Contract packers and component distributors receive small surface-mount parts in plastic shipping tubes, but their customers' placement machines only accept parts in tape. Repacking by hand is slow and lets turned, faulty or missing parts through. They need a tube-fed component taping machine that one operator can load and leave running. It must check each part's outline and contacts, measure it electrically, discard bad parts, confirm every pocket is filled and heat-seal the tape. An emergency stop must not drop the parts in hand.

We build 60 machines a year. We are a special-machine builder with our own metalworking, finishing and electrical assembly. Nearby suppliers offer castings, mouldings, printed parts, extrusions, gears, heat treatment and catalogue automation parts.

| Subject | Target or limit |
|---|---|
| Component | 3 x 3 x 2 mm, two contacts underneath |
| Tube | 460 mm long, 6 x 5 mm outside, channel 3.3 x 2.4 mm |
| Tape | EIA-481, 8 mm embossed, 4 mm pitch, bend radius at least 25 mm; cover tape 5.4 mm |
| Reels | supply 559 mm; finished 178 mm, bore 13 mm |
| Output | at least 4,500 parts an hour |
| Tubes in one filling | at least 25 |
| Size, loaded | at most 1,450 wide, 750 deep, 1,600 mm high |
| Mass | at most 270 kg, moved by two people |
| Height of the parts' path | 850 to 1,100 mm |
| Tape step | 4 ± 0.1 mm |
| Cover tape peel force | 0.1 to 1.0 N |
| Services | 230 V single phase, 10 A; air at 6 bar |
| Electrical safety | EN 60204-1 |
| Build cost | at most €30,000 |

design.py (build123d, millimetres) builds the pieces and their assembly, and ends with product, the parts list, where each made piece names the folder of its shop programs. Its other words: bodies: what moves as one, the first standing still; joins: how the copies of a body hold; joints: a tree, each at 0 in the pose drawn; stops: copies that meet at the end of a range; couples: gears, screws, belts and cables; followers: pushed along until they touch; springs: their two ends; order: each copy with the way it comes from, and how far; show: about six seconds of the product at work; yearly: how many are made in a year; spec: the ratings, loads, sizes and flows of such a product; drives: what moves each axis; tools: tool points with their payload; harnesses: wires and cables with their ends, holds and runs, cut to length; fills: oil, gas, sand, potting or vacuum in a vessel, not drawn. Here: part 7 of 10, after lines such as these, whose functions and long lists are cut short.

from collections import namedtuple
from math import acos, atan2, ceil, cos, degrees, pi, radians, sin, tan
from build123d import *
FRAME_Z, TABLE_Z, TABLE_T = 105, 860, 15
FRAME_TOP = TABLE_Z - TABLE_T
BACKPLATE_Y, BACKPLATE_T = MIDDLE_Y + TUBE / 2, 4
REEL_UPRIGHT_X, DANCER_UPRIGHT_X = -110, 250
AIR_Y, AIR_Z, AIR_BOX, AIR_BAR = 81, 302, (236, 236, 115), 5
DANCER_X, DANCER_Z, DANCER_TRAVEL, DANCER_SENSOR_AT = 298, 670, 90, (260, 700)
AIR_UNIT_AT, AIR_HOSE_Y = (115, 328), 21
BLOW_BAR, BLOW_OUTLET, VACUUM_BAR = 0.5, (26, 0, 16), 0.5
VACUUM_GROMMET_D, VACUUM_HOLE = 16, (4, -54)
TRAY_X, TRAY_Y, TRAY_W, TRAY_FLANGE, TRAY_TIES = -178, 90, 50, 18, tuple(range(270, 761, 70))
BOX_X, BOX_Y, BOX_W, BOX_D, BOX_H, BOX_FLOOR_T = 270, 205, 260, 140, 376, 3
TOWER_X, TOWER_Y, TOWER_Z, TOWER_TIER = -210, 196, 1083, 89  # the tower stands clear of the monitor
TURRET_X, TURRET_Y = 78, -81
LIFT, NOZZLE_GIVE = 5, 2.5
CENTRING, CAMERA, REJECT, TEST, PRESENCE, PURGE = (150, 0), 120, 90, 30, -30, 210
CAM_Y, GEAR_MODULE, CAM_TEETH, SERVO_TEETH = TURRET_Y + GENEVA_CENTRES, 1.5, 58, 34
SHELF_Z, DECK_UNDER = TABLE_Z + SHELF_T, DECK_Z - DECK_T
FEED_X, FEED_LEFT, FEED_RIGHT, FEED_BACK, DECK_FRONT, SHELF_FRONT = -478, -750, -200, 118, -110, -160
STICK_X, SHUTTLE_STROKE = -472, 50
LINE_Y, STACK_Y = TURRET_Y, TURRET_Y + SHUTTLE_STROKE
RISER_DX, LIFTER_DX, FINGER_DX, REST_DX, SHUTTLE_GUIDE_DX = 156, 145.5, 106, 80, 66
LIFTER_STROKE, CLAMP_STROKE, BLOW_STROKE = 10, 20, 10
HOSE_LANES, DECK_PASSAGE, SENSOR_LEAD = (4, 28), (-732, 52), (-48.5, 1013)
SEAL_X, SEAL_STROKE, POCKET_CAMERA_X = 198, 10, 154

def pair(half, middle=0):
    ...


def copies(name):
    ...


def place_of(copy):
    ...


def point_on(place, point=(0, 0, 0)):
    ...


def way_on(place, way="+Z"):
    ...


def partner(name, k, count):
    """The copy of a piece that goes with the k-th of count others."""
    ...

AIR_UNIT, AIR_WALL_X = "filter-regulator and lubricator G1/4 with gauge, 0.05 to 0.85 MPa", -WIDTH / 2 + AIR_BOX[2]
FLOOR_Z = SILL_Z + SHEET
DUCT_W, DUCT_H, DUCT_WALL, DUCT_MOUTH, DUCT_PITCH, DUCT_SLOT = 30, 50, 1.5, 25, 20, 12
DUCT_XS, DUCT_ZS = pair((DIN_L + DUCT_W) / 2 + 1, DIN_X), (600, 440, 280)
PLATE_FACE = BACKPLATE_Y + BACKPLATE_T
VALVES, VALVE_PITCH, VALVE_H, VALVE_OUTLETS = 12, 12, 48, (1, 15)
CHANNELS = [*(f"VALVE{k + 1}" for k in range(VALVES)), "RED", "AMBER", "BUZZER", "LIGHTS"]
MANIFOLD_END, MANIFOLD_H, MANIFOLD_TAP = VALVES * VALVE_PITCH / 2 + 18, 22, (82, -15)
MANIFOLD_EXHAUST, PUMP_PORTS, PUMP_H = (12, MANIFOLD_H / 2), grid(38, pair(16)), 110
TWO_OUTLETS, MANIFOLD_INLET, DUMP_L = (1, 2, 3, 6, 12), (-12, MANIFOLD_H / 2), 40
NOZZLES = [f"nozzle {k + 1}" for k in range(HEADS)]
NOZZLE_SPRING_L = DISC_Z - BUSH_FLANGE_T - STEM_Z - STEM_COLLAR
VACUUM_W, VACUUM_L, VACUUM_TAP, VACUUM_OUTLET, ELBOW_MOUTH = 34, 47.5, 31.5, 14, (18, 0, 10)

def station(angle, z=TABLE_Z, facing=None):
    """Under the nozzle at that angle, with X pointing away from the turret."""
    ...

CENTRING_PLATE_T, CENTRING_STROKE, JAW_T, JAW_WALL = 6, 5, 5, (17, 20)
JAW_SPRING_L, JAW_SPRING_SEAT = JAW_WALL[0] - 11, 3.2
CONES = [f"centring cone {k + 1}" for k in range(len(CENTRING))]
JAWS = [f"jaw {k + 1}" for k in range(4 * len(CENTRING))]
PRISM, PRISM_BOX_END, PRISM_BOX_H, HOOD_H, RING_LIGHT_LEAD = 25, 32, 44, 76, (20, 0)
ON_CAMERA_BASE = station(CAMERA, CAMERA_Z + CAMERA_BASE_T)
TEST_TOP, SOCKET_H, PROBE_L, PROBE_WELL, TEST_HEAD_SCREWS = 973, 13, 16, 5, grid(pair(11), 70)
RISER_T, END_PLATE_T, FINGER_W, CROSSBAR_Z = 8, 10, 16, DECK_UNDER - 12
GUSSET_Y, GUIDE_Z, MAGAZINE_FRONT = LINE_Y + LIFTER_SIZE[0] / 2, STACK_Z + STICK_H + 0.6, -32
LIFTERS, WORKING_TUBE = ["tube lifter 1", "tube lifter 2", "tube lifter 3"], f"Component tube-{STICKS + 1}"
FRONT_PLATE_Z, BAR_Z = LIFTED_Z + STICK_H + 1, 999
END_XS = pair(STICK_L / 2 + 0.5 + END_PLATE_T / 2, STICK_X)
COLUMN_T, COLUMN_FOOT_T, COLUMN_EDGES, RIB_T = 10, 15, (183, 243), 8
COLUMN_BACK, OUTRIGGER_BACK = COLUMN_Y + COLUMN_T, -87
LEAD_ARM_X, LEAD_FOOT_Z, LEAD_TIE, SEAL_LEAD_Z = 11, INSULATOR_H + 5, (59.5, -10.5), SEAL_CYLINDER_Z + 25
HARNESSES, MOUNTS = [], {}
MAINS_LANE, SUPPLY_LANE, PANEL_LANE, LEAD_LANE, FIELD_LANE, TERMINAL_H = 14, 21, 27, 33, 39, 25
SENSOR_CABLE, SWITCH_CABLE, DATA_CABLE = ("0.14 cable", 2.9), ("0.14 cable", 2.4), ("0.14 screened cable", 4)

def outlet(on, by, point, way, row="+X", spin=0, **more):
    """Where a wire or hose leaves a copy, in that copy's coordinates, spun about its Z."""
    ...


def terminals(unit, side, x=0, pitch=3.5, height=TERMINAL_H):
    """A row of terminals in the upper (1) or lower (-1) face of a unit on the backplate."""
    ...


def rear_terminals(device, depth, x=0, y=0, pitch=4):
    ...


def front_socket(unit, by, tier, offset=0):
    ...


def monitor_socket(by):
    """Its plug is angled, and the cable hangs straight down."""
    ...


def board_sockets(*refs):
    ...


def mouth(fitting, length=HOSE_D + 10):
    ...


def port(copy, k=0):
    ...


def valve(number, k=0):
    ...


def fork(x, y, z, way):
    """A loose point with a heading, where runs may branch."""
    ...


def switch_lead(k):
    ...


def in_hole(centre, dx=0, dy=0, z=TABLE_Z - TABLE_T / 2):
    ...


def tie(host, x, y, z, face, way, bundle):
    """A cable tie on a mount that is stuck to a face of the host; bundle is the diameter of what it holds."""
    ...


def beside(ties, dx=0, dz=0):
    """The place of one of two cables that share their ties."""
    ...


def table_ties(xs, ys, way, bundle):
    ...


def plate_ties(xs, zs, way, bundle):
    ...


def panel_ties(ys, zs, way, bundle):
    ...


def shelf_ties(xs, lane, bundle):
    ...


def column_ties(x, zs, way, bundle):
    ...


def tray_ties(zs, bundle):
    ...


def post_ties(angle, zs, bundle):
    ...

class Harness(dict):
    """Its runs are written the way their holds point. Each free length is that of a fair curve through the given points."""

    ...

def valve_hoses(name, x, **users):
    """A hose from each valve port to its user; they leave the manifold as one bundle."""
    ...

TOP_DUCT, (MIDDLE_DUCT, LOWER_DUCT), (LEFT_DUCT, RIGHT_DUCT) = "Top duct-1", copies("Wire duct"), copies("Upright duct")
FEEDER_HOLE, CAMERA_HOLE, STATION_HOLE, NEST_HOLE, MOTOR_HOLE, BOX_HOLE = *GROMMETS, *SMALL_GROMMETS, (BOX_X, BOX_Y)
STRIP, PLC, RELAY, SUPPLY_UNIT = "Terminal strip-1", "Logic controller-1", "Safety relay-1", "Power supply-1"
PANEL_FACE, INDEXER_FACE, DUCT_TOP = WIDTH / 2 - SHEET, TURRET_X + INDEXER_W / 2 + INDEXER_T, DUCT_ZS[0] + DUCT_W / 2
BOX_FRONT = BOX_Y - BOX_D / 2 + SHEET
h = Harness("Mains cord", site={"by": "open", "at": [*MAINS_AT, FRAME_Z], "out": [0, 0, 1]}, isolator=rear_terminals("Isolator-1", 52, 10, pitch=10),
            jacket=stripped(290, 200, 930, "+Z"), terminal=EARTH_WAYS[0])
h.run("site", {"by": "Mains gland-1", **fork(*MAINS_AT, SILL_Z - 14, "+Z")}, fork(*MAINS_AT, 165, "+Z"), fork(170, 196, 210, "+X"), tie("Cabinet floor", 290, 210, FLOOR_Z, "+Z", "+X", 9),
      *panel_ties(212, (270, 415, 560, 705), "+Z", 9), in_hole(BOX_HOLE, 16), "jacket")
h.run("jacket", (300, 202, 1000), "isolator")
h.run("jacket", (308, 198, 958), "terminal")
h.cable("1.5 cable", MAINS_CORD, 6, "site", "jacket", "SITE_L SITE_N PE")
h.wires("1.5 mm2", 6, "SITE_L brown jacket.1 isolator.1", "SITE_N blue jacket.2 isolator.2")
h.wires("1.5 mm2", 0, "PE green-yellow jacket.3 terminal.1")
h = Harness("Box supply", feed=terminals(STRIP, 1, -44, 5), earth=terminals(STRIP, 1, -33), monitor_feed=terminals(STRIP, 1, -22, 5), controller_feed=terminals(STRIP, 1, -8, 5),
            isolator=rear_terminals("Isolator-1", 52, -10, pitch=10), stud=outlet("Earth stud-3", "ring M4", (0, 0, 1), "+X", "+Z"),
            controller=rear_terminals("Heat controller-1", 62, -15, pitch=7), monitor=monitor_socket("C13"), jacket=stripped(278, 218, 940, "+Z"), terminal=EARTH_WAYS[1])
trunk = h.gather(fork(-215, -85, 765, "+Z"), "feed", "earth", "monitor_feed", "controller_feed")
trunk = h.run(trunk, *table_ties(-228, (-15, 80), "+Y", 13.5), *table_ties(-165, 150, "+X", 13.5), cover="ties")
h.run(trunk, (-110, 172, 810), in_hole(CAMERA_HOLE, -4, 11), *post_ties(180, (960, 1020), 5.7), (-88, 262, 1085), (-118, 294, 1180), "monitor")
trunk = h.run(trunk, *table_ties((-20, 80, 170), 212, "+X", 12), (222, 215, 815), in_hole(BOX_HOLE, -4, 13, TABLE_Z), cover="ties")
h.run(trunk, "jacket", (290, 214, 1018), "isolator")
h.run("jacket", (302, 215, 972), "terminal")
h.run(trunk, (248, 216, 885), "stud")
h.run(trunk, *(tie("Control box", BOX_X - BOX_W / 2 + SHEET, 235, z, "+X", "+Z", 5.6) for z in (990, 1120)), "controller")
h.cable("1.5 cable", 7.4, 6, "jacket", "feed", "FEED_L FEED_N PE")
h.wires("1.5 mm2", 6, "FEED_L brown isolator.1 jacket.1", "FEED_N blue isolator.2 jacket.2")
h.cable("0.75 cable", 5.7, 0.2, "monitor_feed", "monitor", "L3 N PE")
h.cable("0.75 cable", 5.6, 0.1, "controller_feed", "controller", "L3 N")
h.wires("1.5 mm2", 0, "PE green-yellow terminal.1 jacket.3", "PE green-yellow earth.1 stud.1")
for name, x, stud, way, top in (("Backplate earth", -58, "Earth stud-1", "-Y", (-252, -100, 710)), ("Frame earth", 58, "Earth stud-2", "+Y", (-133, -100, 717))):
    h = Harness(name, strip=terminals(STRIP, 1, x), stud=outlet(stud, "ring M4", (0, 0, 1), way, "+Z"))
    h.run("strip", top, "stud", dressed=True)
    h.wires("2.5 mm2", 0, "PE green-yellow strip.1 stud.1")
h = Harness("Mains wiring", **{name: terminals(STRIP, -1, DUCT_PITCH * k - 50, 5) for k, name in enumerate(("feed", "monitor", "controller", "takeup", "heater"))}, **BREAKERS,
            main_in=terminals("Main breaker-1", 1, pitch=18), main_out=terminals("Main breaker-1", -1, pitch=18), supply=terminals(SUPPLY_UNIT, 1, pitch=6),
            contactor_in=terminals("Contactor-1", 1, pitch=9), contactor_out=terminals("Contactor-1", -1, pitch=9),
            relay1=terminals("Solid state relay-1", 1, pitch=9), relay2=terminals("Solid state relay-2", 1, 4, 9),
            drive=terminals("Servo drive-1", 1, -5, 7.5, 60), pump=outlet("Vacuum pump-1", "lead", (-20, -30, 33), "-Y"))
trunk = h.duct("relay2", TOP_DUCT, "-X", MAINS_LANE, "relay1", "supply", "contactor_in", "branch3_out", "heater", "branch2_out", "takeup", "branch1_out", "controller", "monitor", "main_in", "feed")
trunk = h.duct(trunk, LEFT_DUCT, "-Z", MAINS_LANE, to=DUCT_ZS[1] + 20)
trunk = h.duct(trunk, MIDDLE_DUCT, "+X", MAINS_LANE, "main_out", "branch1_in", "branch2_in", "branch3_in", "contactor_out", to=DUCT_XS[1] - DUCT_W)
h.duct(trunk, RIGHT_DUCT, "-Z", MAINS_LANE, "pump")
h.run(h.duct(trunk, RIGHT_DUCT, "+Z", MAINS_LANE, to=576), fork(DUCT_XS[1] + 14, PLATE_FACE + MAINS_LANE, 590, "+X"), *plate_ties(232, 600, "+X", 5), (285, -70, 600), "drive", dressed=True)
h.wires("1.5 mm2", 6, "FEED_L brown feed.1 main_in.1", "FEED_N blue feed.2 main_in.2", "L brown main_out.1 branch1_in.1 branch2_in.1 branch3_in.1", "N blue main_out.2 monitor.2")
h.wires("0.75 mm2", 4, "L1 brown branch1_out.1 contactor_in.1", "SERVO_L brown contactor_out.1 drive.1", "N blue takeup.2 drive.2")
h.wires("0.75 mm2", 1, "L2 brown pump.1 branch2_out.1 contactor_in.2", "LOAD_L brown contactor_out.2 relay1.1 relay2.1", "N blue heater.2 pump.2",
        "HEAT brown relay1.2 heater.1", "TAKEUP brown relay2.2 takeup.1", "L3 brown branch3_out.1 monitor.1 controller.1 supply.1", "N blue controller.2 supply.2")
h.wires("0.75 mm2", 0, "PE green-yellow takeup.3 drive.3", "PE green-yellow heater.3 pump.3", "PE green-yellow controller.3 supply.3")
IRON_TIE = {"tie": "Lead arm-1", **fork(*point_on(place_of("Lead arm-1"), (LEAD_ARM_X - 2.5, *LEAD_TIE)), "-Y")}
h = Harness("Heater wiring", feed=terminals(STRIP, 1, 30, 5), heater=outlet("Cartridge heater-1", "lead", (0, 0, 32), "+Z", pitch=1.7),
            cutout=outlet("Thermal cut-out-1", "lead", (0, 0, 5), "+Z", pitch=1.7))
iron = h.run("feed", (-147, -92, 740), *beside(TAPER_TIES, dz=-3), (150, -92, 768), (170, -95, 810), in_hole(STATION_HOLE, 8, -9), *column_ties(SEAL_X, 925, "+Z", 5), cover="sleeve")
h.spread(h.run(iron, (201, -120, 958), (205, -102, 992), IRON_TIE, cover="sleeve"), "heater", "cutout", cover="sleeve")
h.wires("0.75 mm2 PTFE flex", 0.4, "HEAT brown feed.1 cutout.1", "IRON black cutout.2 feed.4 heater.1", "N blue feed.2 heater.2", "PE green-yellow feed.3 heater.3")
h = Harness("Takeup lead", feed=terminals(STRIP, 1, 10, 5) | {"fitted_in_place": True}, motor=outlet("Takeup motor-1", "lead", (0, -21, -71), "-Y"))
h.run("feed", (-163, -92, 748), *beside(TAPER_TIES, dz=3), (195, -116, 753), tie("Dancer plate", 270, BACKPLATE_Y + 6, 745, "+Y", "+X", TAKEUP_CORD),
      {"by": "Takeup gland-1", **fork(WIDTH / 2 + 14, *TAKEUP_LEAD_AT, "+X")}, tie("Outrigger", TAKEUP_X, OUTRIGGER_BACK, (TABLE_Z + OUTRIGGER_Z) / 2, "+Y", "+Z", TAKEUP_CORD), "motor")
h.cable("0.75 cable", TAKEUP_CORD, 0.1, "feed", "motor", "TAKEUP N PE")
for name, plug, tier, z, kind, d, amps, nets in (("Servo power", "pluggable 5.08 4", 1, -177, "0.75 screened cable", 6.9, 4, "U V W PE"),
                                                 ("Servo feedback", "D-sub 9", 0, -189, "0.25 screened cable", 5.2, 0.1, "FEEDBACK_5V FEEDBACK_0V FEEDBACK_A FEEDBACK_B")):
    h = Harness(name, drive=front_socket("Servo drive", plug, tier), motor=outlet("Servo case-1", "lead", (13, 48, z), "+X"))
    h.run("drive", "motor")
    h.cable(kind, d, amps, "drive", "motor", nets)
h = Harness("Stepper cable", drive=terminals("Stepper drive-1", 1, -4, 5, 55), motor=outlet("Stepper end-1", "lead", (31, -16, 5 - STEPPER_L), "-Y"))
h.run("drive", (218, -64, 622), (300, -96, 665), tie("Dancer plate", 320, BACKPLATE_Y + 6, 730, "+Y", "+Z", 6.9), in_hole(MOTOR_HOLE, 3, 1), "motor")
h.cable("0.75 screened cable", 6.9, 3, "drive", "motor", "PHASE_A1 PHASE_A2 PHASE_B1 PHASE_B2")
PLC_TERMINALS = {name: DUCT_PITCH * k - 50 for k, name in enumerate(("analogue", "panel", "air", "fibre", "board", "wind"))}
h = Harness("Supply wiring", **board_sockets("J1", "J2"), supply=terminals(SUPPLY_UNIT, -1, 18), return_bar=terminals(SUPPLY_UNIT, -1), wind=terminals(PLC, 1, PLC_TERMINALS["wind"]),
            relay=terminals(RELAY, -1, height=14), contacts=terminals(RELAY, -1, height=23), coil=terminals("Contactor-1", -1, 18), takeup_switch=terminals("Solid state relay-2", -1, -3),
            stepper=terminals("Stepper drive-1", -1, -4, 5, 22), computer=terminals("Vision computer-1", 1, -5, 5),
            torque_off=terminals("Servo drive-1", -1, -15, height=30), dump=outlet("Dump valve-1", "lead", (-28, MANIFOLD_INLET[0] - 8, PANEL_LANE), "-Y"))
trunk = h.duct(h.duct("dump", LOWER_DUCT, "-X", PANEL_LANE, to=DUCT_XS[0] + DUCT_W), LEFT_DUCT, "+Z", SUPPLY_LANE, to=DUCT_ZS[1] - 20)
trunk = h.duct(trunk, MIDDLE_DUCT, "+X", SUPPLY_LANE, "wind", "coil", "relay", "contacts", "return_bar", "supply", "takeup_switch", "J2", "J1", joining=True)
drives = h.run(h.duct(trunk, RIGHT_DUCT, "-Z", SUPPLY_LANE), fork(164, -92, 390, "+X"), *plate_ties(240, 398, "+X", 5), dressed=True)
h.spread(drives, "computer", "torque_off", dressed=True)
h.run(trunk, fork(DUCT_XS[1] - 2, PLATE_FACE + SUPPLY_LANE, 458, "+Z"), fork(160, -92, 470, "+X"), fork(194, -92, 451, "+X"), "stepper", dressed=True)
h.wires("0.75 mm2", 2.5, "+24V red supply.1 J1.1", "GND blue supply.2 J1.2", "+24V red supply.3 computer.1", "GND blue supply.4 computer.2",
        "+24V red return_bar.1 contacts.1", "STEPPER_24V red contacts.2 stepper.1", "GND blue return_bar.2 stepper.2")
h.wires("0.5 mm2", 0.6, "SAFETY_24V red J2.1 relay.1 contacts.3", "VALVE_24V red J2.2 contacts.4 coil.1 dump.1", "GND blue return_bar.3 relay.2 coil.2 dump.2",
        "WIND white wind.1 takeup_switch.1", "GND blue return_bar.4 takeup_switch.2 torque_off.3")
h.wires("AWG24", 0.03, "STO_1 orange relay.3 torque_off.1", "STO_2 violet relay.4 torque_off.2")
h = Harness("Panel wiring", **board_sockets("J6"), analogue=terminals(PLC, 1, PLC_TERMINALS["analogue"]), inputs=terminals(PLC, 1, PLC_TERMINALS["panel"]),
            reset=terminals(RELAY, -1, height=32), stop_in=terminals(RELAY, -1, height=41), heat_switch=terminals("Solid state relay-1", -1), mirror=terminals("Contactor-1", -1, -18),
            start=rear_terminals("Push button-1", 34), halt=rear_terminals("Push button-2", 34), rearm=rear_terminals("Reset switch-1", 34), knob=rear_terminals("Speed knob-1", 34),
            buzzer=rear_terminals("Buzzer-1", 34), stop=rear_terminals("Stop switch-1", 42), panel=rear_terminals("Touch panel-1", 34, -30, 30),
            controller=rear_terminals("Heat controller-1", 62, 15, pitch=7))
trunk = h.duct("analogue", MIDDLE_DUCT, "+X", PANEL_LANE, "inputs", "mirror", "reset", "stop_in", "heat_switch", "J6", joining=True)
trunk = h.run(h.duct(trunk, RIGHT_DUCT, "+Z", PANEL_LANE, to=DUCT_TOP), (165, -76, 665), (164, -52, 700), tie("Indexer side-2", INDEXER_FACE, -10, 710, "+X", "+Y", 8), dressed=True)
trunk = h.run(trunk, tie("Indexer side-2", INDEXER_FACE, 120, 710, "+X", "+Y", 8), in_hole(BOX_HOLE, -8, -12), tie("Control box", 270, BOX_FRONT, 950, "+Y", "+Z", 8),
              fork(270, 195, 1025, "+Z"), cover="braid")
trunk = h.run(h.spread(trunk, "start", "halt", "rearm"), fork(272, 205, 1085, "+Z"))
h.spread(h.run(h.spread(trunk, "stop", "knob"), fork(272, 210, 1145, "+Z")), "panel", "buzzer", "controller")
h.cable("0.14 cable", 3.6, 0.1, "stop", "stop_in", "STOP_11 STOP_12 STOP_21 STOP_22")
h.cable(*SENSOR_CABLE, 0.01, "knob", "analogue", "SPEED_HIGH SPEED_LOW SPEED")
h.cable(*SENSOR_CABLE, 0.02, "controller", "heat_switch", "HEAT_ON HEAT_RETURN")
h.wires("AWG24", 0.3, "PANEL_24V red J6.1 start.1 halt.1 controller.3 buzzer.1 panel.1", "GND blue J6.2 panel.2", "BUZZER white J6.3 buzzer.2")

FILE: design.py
# START closes and HALT opens. The reset switch only re-arms the safety relay, and only if the contactor has dropped out
h.wires("AWG24", 0.02, "START white start.2 inputs.1", "HALT white halt.2 inputs.2", "HEAT_READY white controller.4 inputs.3", "SAFE white reset.3 inputs.4",
        "RESET_OUT orange reset.1 rearm.1", "RESET_LOOP orange rearm.2 mirror.1", "RESET_IN orange mirror.2 reset.2")

h = Harness("Input leads", **board_sockets("J3"), board_in=terminals(PLC, 1, PLC_TERMINALS["board"]))
for group, unit, side, signals in (("air", "Pressure switch", 1, ("AIR", "VACUUM")), ("fibre", "Fibre amplifier", -1, ("MOUTH", "NEST", "PRESENT"))):
    for k, signal in enumerate(signals, 1):
        h["ends"] |= {f"{group}_in{k}": terminals(PLC, 1, PLC_TERMINALS[group], height=50 - 10 * k), f"{group}{k}": terminals(f"{unit}-{k}", side, pitch=2.5, height=30)}
        h.cable(*SENSOR_CABLE, 0.04, f"{group}_in{k}", f"{group}{k}", f"PLC_24V GND {signal}")
h.cable("0.14 cable", 4, 0.5, "J3", "board_in", "PLC_24V GND TUBE SLOT TAPE_END")
trunk = h.duct("air_in1", MIDDLE_DUCT, "+X", LEAD_LANE, "air_in2", "fibre_in1", "fibre_in2", "fibre_in3", "board_in", reach=18, joining=True)
h.duct(trunk, MIDDLE_DUCT, "+X", LEAD_LANE, "air1", "air2", "J3", "fibre1", "fibre2", "fibre3", reach=18)

h = Harness("Door interlock", relay=terminals(RELAY, 1, height=62), switch=outlet("Door switch-1", "lead", (30, 0, 9), "+X"))
h.run("relay", (-73, -56, 618), tie("Frame upright-1", REEL_UPRIGHT_X + 8, BACKPLATE_Y, 720, "+Y", "+Z", 3.6), *table_ties(-52, (0, 130), "+Y", 3.6), (-58, 215, 788), "switch")
h.cable("0.14 cable", 3.6, 0.1, "relay", "switch", "DOOR_11 DOOR_12 DOOR_21 DOOR_22")

h = Harness("Output leads", **board_sockets("J4"), outputs=terminals(PLC, -1, 50, 2.5, 20))
h.duct("J4", LOWER_DUCT, "-X", SUPPLY_LANE, "outputs", reach=18)
h.cable("0.14 cable", 6.4, 0.01, "J4", "outputs", " ".join(f"Y_{channel}" for channel in CHANNELS))

h = Harness("Valve leads", **board_sockets("J5"), manifold=outlet("Valve manifold-1", "lead", (2, -30, 30), "-Y", pitch=1.5))
h.run("J5", "manifold", dressed=True)
h.cable("0.14 cable", 5.9, 0.3, "J5", "manifold", " ".join(["VALVE_24V", *reversed(CHANNELS[:VALVES])]))

# Fans, lamps, sensors and data
FEEDER_TIE = table_ties(-264, -10, "+Y", 5)
h = Harness("Left field cables", **board_sockets("J7", "J11"), sensor=outlet("Tube sensor-1", "lead", (5, -12, 21), "+Y"),
            **{f"fan{k}": outlet(f"Fan-{k}", "spade 2.8", (-60, 45, 12), "-X", pitch=6, fitted_in_place=True) for k in (1, 2)})
trunk = h.duct(h.duct("J7", MIDDLE_DUCT, "-X", FIELD_LANE, "J11", to=DUCT_XS[0] + DUCT_W, reach=DUCT_PITCH), LEFT_DUCT, "+Z", FIELD_LANE, to=DUCT_TOP)
fans = h.run(trunk, (-300, -95, 720), tie("Left panel", -PANEL_FACE, -30, 755, "+X", "+Y", 3.5), cover="sleeve")
h.run(h.spread(fans, "fan2"), tie("Left panel", -PANEL_FACE, 110, 755, "+X", "+Y", 3), "fan1")
h.run(trunk, *beside(FEEDER_TIE, -2.7, 1), (-225, 58, 812), in_hole(FEEDER_HOLE, -4, 13), (-186, 58, 945), (-202, 12, 1002), (-210, -34, 1013), fork(END_XS[1] + END_PLATE_T / 2, *SENSOR_LEAD, "-X"),
      *(tie("Sensor bar", x, STACK_Y + MAGAZINE_FRONT + 8, BAR_Z + 8, "+Y", "-X", 2.9) for x in (-300, -400)), "sensor")
h.wires("AWG24", 0.2, "FAN_24V red J7.1 fan1.1", "GND blue J7.2 fan1.2", "FAN_24V red J7.3 fan2.1", "GND blue J7.4 fan2.2")
h.cable(*SENSOR_CABLE, 0.02, "J11", "sensor", "SENSOR_24V GND TUBE")

FEEDER_SWITCHES = {"SHUTTLE_IN": "wind", "SHUTTLE_OUT": "board", "LIFTER_DOWN": "panel"}  # and the terminals that each lies above
h = Harness("Feeder switch leads")
for k, (signal, group) in enumerate(FEEDER_SWITCHES.items(), 1):
    h["ends"] |= {f"input{k}": terminals(PLC, 1, PLC_TERMINALS[group], height=FIELD_LANE + 5), f"switch{k}": switch_lead(k)}
    h.cable(*SWITCH_CABLE, 0.01, f"input{k}", f"switch{k}", f"PLC_24V {signal}")
trunk = h.duct("input1", MIDDLE_DUCT, "-X", FIELD_LANE + 5, "input2", "input3", to=DUCT_XS[0] + DUCT_W, reach=18, joining=True)
trunk = h.run(h.duct(trunk, LEFT_DUCT, "+Z", FIELD_LANE + 5, to=DUCT_TOP), *beside(FEEDER_TIE, 1.6), (-232, 46, 812), in_hole(FEEDER_HOLE, -12, 6))
trunk = h.run(trunk, (-204, 80, 925), tie("Feeder deck", -260, 90, DECK_UNDER, "-Z", "-X", 5))
h.spread(h.run(trunk, tie("Feeder deck", -385, 60, DECK_UNDER, "-Z", "-X", 4.5)), "switch1", "switch2")
h.run(trunk, (-328, 82, 942), tie("Feeder riser-2", FEED_X + RISER_DX - RISER_T / 2, 20, 938, "-X", "-Y", 2.4), "switch3")

# The two lamp leads lie side by side in the same ties
LAMP_TIES = [tie("Backplate", DUCT_XS[0] - 5, PLATE_FACE, 684, "+Y", "+Z", 2.9), *table_ties(-286, (-40, 110), "+Y", 2.9)]
LAMP_LEADS = {
    "Tower lead": ("J8", outlet("Tower base-1", "lead", (4, 0, 20), "-Z"), "LAMP_24V RED AMBER", (-245, 180, 815), in_hole((TOWER_X, TOWER_Y), z=FRAME_TOP)),
    "Ring light lead": ("J9", outlet("Ring light-1", "lead", (*RING_LIGHT_LEAD, 0), "-Z"), "LAMP_24V LIGHTS", *table_ties(-170, 175, "+X", 2.9), (-115, 183, 818), in_hole(CAMERA_HOLE, -6, -10),
                        *(tuple(point_on(ON_CAMERA_BASE, point)) for point in ((200, 10, -8), (188, 14, 30), (150, 12, 40), (60, 5, 29), (34, 0, 29)))),
}
for dx, (name, (ref, lamp, nets, *way)) in zip(pair(1.5), LAMP_LEADS.items()):
    h = Harness(name, **board_sockets(ref), lamp=lamp)
    trunk = h.duct(h.duct(ref, MIDDLE_DUCT, "-X", LEAD_LANE + dx, to=DUCT_XS[0] + DUCT_W, reach=DUCT_PITCH), LEFT_DUCT, "+Z", LEAD_LANE + dx, to=DUCT_TOP)
    h.run(trunk, (dx - 272, -94, 655), *beside(LAMP_TIES, dx), *way, "lamp")
    h.cable(*SENSOR_CABLE, 0.2, ref, "lamp", nets)

h = Harness("Tape end lead", **board_sockets("J13"), sensor=outlet("Tape end sensor-1", "lead", (0, 0, 0), "-Z"))
trunk = h.duct(h.duct("J13", LOWER_DUCT, "+X", LEAD_LANE), RIGHT_DUCT, "+Z", LEAD_LANE, to=DUCT_TOP)
h.run(trunk, (175, -72, 680), (225, -70, 700), fork(DANCER_SENSOR_AT[0], BACKPLATE_Y + 6, DANCER_SENSOR_AT[1], "-Y"), "sensor")
h.cable(*SENSOR_CABLE, 0.02, "J13", "sensor", "SENSOR_24V GND TAPE_END")

DATA_LINKS = {"panel": "PANEL_TA PANEL_TB PANEL_RA PANEL_RB", "encoder": "PLC_24V GND ANGLE_A ANGLE_B", "computer": "VISION_TA VISION_TB VISION_RA VISION_RB",
              "servo": "SERVO_STEP GND SERVO_ON SERVO_READY", "stepper": "TAPE_STEP GND TAPE_WAY TAPE_ON"}
h = Harness("Right field cables", **board_sockets("J10", "J12"), **{f"{link}_port": terminals(PLC, -1, DUCT_PITCH * k - 54, height=FIELD_LANE) for k, link in enumerate([*DATA_LINKS, "seal"])},
            probe_port=terminals("Measuring module-1", -1, 3, height=FIELD_LANE), seal=switch_lead(4),
            panel=outlet("Touch panel-1", "D-sub 9", (25, -30, -34), "-Z"), encoder=outlet("Encoder-1", "lead", (0, 19, 20), "+Y"), computer=front_socket("Vision computer", "D-sub 9", 1),
            servo=front_socket("Servo drive", "D-sub 9", -1), stepper=terminals("Stepper drive-1", -1, -4, height=45),
            **{f"probe{k}": outlet(f"Test probe-{k}", "solder", (0, 0, 0), "-Z") for k in (1, 2)}, light=outlet("Pocket light-1", "lead", (15, 0, 5), "+X", spin=50),
            slot=outlet("Slot sensor-1", "JST PH 3", (0, -7, -16), "-Z"))
trunk = h.run("probe_port", (-231, PLATE_FACE + FIELD_LANE, 296), fork(-210, PLATE_FACE + FIELD_LANE, DUCT_ZS[2], "+X"), dressed=True)
trunk = h.duct(trunk, LOWER_DUCT, "+X", FIELD_LANE, "panel_port", "encoder_port", "computer_port", "servo_port", "stepper_port", "seal_port", reach=DUCT_W, joining=True)
trunk = h.duct(h.duct(trunk, LOWER_DUCT, "+X", FIELD_LANE, "J10", "J12", reach=16, joining=True), RIGHT_DUCT, "+Z", FIELD_LANE, to=386)
drives = h.run(trunk, fork(180, -78, 414, "+X"), *plate_ties(232, 420, "+X", 7), fork(263, -40, 400, "+Y"), fork(263, 85, 388, "+Y"))
h.spread(drives, "servo", "computer")
trunk = h.duct(trunk, RIGHT_DUCT, "+Z", FIELD_LANE, to=400)
h.run(trunk, (162, -73, 429), "stepper")
trunk = h.run(h.duct(trunk, RIGHT_DUCT, "+Z", FIELD_LANE, to=DUCT_TOP), fork(168, -62, 670, "+Z"), dressed=True)
trunk = h.run(trunk, tie("Indexer side-2", INDEXER_FACE, -55, 745, "+X", "+Z", 9))
h.run(trunk, tie("Indexer side-2", INDEXER_FACE, 10, 782, "+X", "+Y", 4), (146, 55, 797), (112, 74, 806), (83, 48, 820), "encoder")
h.run(trunk, *table_ties(185, (40, 110), "+Y", 4), (225, 180, 808), in_hole(BOX_HOLE, 4, -17), tie("Control box", 300, BOX_FRONT, 950, "+Y", "+Z", 4), (305, 228, 1050), "panel")
sensors = h.run(trunk, *table_ties(225, -45, "+X", 4.5), (268, -35, 822), in_hole(MOTOR_HOLE, -5))
h.run(h.spread(sensors, "slot"), (268, -52, 900), (234, -102, 935), *(tie("Column rib", COLUMN_EDGES[1] - RIB_T, y, z, "-X", "+Z", 2.4) for y, z in ((-124, 985), (-131, 1095))),
      (212, -126, 1128), fork(SEAL_X, COLUMN_BACK, SEAL_LEAD_Z, "-Y"), "seal")
trunk = h.run(trunk, in_hole(STATION_HOLE, -12, 0, TABLE_Z + 5))
h.spread(h.run(trunk, fork(*point_on(station(TEST, TEST_TOP - 25)), "+Z")), "probe1", "probe2")
h.run(trunk, (156, -130, 905), (174, -162, 960), (176, -165, 992), "light")
for link, nets in DATA_LINKS.items():
    h.cable(*DATA_CABLE, 0.1, f"{link}_port", link, nets)
h.wires("AWG26", 0.02, "PROBE_1 white probe_port.1 probe1.1", "PROBE_2 grey probe_port.2 probe2.1")
h.cable(*SENSOR_CABLE, 0.05, "J10", "light", "LAMP_24V LIGHTS")
h.cable(*SENSOR_CABLE, 0.02, "J12", "slot", "SENSOR_24V GND SLOT")
h.cable(*SWITCH_CABLE, 0.01, "seal_port", "seal", "PLC_24V SEAL_UP")

h = Harness("Thermocouple lead", controller=rear_terminals("Heat controller-1", 62, pitch=7), sensor=outlet("Thermocouple-1", "lead", (0, 0, 5), "+Z"))
h.run("controller", (186, 218, 1160), *(tie("Control box", 212, BOX_FRONT, z, "+Y", "-Z", 2.4) for z in (1060, 960)), fork(BOX_X - 19, BOX_Y, FRAME_TOP, "-Z"), (235, 170, 815),
      *table_ties(215, (110, 0), "-Y", 2.4), (198, -62, 815), in_hole(STATION_HOLE, 13, -2), *column_ties(SEAL_X, 903, "+Z", 2.4), (194, -118, 955), (199, -100, 992),
      *beside([IRON_TIE], 1.3, 4.5), "sensor")
h.cable("0.14 flex thermocouple cable, type K", 2.4, 0.001, "controller", "sensor", "COUPLE_A COUPLE_B")

h = Harness("Vision cables", camera_port=front_socket("Vision computer", "USB-A", 0, -9), pocket_port=front_socket("Vision computer", "USB-A", 0, 9), video=front_socket("Vision computer", "HDMI", -1),
            camera=outlet("Camera-1", "USB-C", (42, -4, 20), "+X"), pocket=outlet("Pocket camera-1", "lead", (15, 0, 4.5), "+X", spin=45), monitor=monitor_socket("HDMI"))
trunk = h.gather(fork(345, 120, 310, "+Z"), "camera_port", "pocket_port", "video")
trunk = h.run(trunk, *panel_ties(50, (440, 570, 700), "+Z", 9), (352, 50, 785), *table_ties(280, 50, "-X", 9))
h.run(trunk, (200, 10, 815), (172, -65, 805), in_hole(STATION_HOLE, 0, -13), (195, -110, 895), *column_ties(215, (965, 1075), "+Z", 3.5), (190, -138, 1118), (176, -158, 1121), "pocket")
trunk = h.run(trunk, (235, 110, 822), *table_ties((150, 30), 182, "-X", 7.5))
h.run(trunk, (-45, 190, 810), in_hole(CAMERA_HOLE, 8, -4), tuple(point_on(ON_CAMERA_BASE, (205, -4, 0))), "camera")
h.run(trunk, (-45, 200, 810), in_hole(CAMERA_HOLE, 6, 9), (-62, 235, 930), *post_ties(125, (1000,), 5), (-74, 285, 1085), (-106, 304, 1180), "monitor")
h.cable("USB cable", 3.5, 0.6, "camera_port", "camera")
h.cable("USB cable", 3.5, 0.2, "pocket_port", "pocket")

h.cable("HDMI cable", 5, 0.05, "video", "monitor")

# Fibres: every amplifier has a sending and a receiving one. At the track's mouth and the nest both end in one reflective head
FIBRES = {"mouth": (1, 1.3, "mouth", "mouth"), "nest": (2, 1.3, "nest", "nest"), "fork": (3, 2.2, "sender", "receiver")}  # amplifier, diameter, heads
FIBRE_HEADS = ("sender", "receiver", "mouth", "nest")
for name, uses in (("Feeder fibres", ("mouth", "nest")), ("Fork fibres", ("fork",))):
    h = Harness(name, "Hose tray-1")
    for use in uses:
        amplifier, d, *heads = FIBRES[use]
        for socket, height, head in zip((f"{use}_out", f"{use}_back"), (25, 18), heads):
            h["ends"] |= {socket: outlet(f"Fibre amplifier-{amplifier}", "spring", (0, -33, height), "-Y"), head: outlet(f"Fibre head-{FIBRE_HEADS.index(head) + 1}", "lead", (0, 0, 8), "+Z")}
            h.cable("black plastic fibre", d, 0, socket, head)
feeder, h = HARNESSES[-2:]
trunk = feeder.run(feeder.gather(fork(20, -45, 600, "-X"), "mouth_out", "mouth_back", "nest_out", "nest_back"), *tray_ties(TRAY_TIES[-1:], 4), in_hole(FEEDER_HOLE, 12, 0, TABLE_Z + 5))
feeder.run(trunk, (-184, 56, 965), (-212, 28, 1034), tie("Magazine end-2", END_XS[1] + END_PLATE_T / 2, -12, 1050, "+X", "-Y", 2.2), (-223, -60, 1054), (-240, -81, 1044), "mouth")
feeder.run(trunk, (-140, 32, 920), (-100, -6, 950), (-64, -24, 984), "nest")
trunk = h.run(h.gather(fork(172, -36, 665, "+Z"), "fork_out", "fork_back"), tie("Indexer side-2", INDEXER_FACE, -85, 765, "+X", "+Z", 4), in_hole(STATION_HOLE, -7, -10, TABLE_Z))
h.run(trunk, (115, -126, 945), (125, -134, 977), "sender")
h.run(trunk, (228, -124, 945), (220, -133, 977), "receiver")

# Air preparation, vacuum and the pressure switches
AIR_LINES = {
    "Oiled air": (8, mouth("Outlet fitting-1", 18), outlet("Dump valve-1", "fitting", (-DUMP_L, *MANIFOLD_INLET), "-X"),
                  fork(AIR_WALL_X, AIR_HOSE_Y, AIR_UNIT_AT[1], "+X"), (-225, -35, 265), *plate_ties(-150, 227, "+X", 8)),
    "Dry air": (6, outlet("Blow regulator-1", "fitting", BLOW_OUTLET, "+X"), outlet("Valve manifold-1", "fitting", (-MANIFOLD_END, 12, MANIFOLD_H / 2), "-X"),
                (-262, 95, 220), tie("Cabinet floor", -245, -10, FLOOR_Z, "+Z", "-Y", 6), *plate_ties(-180, 203, "+X", 6)),
    "Vacuum hose": (8, outlet("Vacuum pump-1", "fitting", (*PUMP_PORTS[0], PUMP_H), "+Z"), mouth("Vacuum fitting-1", 18), (180, 36, 400), (150, 0, 520), (104, -14, 600)),
    "Turret vacuum": (6, mouth("Vacuum outlet-1", 16), outlet("Vacuum elbow-1", "fitting", ELBOW_MOUTH, "+X"), (-8, -88, 645), (-16, -74, 700),
                      tie("Indexer side-1", 2 * TURRET_X - INDEXER_FACE, -58, 790, "-X", "+Z", 6), in_hole(VACUUM_HOLE), (24, -38, 925)),
    "Air sensing hose": (4, outlet("Valve manifold-1", "fitting", (-MANIFOLD_TAP[0], MANIFOLD_TAP[1], MANIFOLD_H), "+Z"), outlet("Pressure switch-1", "fitting", (0, 0, 42), "+Z"), (-55, -52, 255), (-65, -42, 335)),
    "Vacuum sensing hose": (4, port("Vacuum distributor-1", 1), outlet("Pressure switch-2", "fitting", (0, 0, 42), "+Z"), (28, -58, 620), (12, -5, 570), (5, 0, 470), (-35, -35, 375)),
    "Vacuum branch": (4, port("Vacuum distributor-1", 2), outlet("Valve manifold-1", "fitting", (*MANIFOLD_TAP, MANIFOLD_H), "+Z"), (127, -60, 615), (126, -42, 560), (116, -48, 265)),
}
for name, (d, source, user, *way) in AIR_LINES.items():
    h = Harness(name, "Hose tray-1", source=source, user=user)
    h.run("source", *way, "user")
    h.hose("source", "user", d)

h, trunk = valve_hoses("Feeder hoses", 0, shuttle_out=(valve(1), port("Shuttle cylinder-1")), shuttle_in=(valve(1, 1), port("Shuttle cylinder-1", 1)),
                       clamp_down=(valve(2), port("Clamp cylinder-1")), clamp_up=(valve(2, 1), port("Clamp cylinder-1", 1)),
                       nozzle_on=(valve(3), port("Blow cylinder-1")), nozzle_off=(valve(3, 1), port("Blow cylinder-1", 1)), lifters=(valve(4), port("Air distributor-1", 3)),
                       centring=(valve(5), port("Pin cylinder-1")), blow=(valve(6), mouth(copies("Hose fitting")[-1], 10)), jets=(valve(6, 1), port("Track bed-1", 1)),
                       queue=(valve(7), port("Track bed-1")), purge=(valve(8), port("Valve stator-1", 1)))
trunk = h.run(trunk, (-65, 62, 205), *tray_ties(TRAY_TIES[:-1:2], 18), cover="ties")
nest = h.run(trunk, (-105, 15, 770), in_hole(NEST_HOLE, z=TABLE_Z), cover="ties")
h.spread(nest, "centring", "queue", "jets")
h.run(nest, (3, -114, 980), "purge")
h.run(nest, (-35, -52, 902), (-62, -46, 914), fork(-80, -75, 914, "-Y"), "lifters")
trunk = h.run(trunk, in_hole(FEEDER_HOLE, 0, -2), (-205, 45, 888), *shelf_ties((-270, -410), 1, 13), cover="ties")
h.spread(trunk, "shuttle_out", "shuttle_in")
trunk = h.run(trunk, *shelf_ties((-540, -670), 1, 11), fork(*DECK_PASSAGE, DECK_UNDER, "+Z"), tie("Magazine end-1", END_XS[0] - END_PLATE_T / 2, 0, 1000, "-X", "-Y", 11))
h.spread(trunk, "nozzle_on", "nozzle_off")
h.run(trunk, (-738, -56, 1022), "clamp_up")
h.run(trunk, (-738, -54, 1042), "clamp_down")
h.run(trunk, fork(-721.5, -62, 1023, "-Y"), (-728, -112, 1040), (-716, -138, 1022), "blow")

h = Harness("Lifter hoses", **{f"share{k}": port("Air distributor-1", k - 1) for k in (1, 2, 3)}, **{f"lifter{k}": port(f"Lifter cylinder-{k}") for k in (1, 2, 3)})
trunk = h.gather(fork(-82, -72, 896, "+Y"), "share1", "share2", "share3")
trunk = h.run(trunk, *shelf_ties((-170, -295), 0, 8.5))
h.run(trunk, (-335, 2, 879), (-366, -32, 874), (-342, -72, 877), "lifter2")
trunk = h.run(trunk, *shelf_ties((-430, -570), 0, 7))
h.run(trunk, (-620, -60, 876), "lifter1")
h.run(trunk, (-634, HOSE_LANES[0], 880), (-687, -60, 872), "lifter3")
for k in (1, 2, 3):
    h.hose(f"share{k}", f"lifter{k}")

h, trunk = valve_hoses("Station hoses", 85, reject=(valve(9), port("Valve stator-1")), place=(valve(10), port("Valve stator-1", 2)), centring=(valve(11), port("Pin cylinder-2")),
                       seal_down=(valve(12), port("Seal cylinder-1")), seal_up=(valve(12, 1), port("Seal cylinder-1", 1)))
trunk = h.run(trunk, tie("Cabinet floor", 160, 50, FLOOR_Z, "+Z", "+X", 11), tie("Cabinet floor", 260, -35, FLOOR_Z, "+Z", "-Y", 11), *plate_ties(260, (240, 370, 520), "+Z", 11),
              tie("Dancer plate", 275, BACKPLATE_Y + 6, 655, "+Y", "+Z", 11), in_hole(STATION_HOLE, 0, 4, TABLE_Z + 3), cover="ties")
h.run(trunk, "centring")
h.run(trunk, (135, -42, 930), (108, -14, 992), (88, -7, 1006), "reject")
h.run(trunk, (135, -125, 930), (108, -151, 992), (88, -156, 1006), "place")
trunk = h.run(trunk, (198, -110, 900), *column_ties(225, 945, "+Z", 7), (220, -134, 1008), fork(COLUMN_EDGES[1] - RIB_T / 2, -137, 1033, "+X"), fork(266, -134, 1075, "+Z"))
h.run(trunk, (258, -150, 1137), (248, -180, 1136), "seal_down")
h.run(trunk, (256, -150, 1124), (248, -180, 1117), "seal_up")

for h in HARNESSES:
    h.finish()


# ---------------------------------------------------------------- Motion

JOINTS, DRIVES, STOPS, COUPLES, FOLLOWERS, SPRINGS = [], [], [], [], [], []


def joint(kind, body, place, way="+Z", span=None, on="frame", **more):
    """A joint named after the body that it moves, along an axis of a place or of a copy."""
    place = place_of(place) if isinstance(place, str) else place
    JOINTS.append({"name": body, "type": kind, "on": on, "moves": body, "at": point_on(place), "axis": way_on(place, way), **({"range": list(span)} if span else {}), **more})


def drive(name, fixed, moving, rated, peak, speed, **more):
    DRIVES.append({"joint": name, "by": [fixed, moving], "rated": rated, "peak": peak, "speed": speed, **more})


def stop(name, values, first, second):
    STOPS.extend({"joint": name, "at": value, "between": [first, second]} for value in values)


def air_slide(body, cylinder, piston_rod, span, piston, speed, pistons=1, lands=(), **more):
    """A slide along its cylinder, which stops it at both ends, unless it lands before: one copy on another."""
    force = round(pistons * AIR_BAR / 10 * pi * piston**2 / 4)  # the full piston area; friction, the rod and a return spring take some of it
    joint("slide", body, cylinder, span=span, **more)
    drive(body, cylinder, piston_rod, force, force, speed)
    stop(body, span[:1], piston_rod, cylinder)
    stop(body, span[1:], *(lands or (piston_rod, cylinder)))


def coil_spring(copy, length, first, second):
    SPRINGS.append({"copy": copy, "from": [first, point_on(place_of(copy))], "to": [second, point_on(place_of(copy), (0, 0, length))]})


# The 2.39 N m servo is geared 17:1. A cam turn of 0.4 s and a pause of 0.1 s place 7,200 components an hour.
# Lifting and indexing take 1.2 N m. In a jam the clutch lets go at 2.5 N m on the cam shaft, and the encoder's lag stops the servo:
# that is 140 N on the Geneva roller at mid-step, and 520 N at 60 degrees from it.
joint("hinge", "cam shaft", "Cam shaft-1")
joint("hinge", "servo", "Servo shaft-1")
joint("slide", "quill", "Quill-1", span=(0, LIFT))
joint("hinge", "turret", "Turret spindle-1", on="quill")
drive("cam shaft", "Servo case-1", "Servo shaft-1", 2.5, 2.5, 900)
COUPLES.append({"follows": "servo", "drive": "cam shaft", "ratio": -CAM_TEETH / SERVO_TEETH, "between": ["Servo pinion-1", "Cam gear-1"]})
FOLLOWERS.append({"joint": "quill", "between": ["Lift roller-1", "Lift cam-1"], "toward": -1})
FOLLOWERS.append({"joint": "turret", "between": ["Geneva wheel-1", "Geneva roller-1", "Cam shaft-1"], "pushed": True})
for k, nozzle in enumerate(NOZZLES, 1):
    joint("slide", nozzle, f"Nozzle stem-{k}", span=(0, NOZZLE_GIVE), on="turret")
    stop(nozzle, [0], f"Nozzle clamp-{k}", f"Nozzle bush-{k}")
    stop(nozzle, [NOZZLE_GIVE], f"Nozzle stem-{k}", f"Nozzle bush-{k}")
    coil_spring(f"Nozzle spring-{k}", NOZZLE_SPRING_L, nozzle, "turret")

for k, cone in enumerate(CONES, 1):
    air_slide(cone, f"Pin cylinder-{k}", f"Pin cylinder rod-{k}", (0, CENTRING_STROKE), 6, 100)
for k, jaw in enumerate(JAWS, 1):
    joint("hinge", jaw, f"Jaw pin-{k}", span=(0, 7))
    FOLLOWERS.append({"joint": jaw, "between": [f"Centring jaw-{k}", partner("Centring cone", k - 1, len(JAWS))], "toward": -1})
    coil_spring(f"Jaw spring-{k}", JAW_SPRING_L, jaw, "frame")

air_slide("shuttle", "Shuttle cylinder-1", "Shuttle rod-1", (0, SHUTTLE_STROKE), 16, 150, after=dict.fromkeys(LIFTERS, -LIFTER_STROKE))
air_slide("tube clamp", "Clamp cylinder-1", "Clamp rods-1", (-CLAMP_STROKE, 0), 6, 150, pistons=2)
air_slide("blow nozzle", "Blow cylinder-1", "Blow rod-1", (-BLOW_STROKE, 0), 12, 100)
for k, lifter in enumerate(LIFTERS, 1):
    air_slide(lifter, f"Lifter cylinder-{k}", f"Lifter rod-{k}", (-LIFTER_STROKE, 0), 6, 100)
joint("slide", "working tube", WORKING_TUBE, "-Y", (0, SHUTTLE_STROKE), on=LIFTERS[0], loose=True)  # it lies on all three saddles, and the shuttle pushes it off
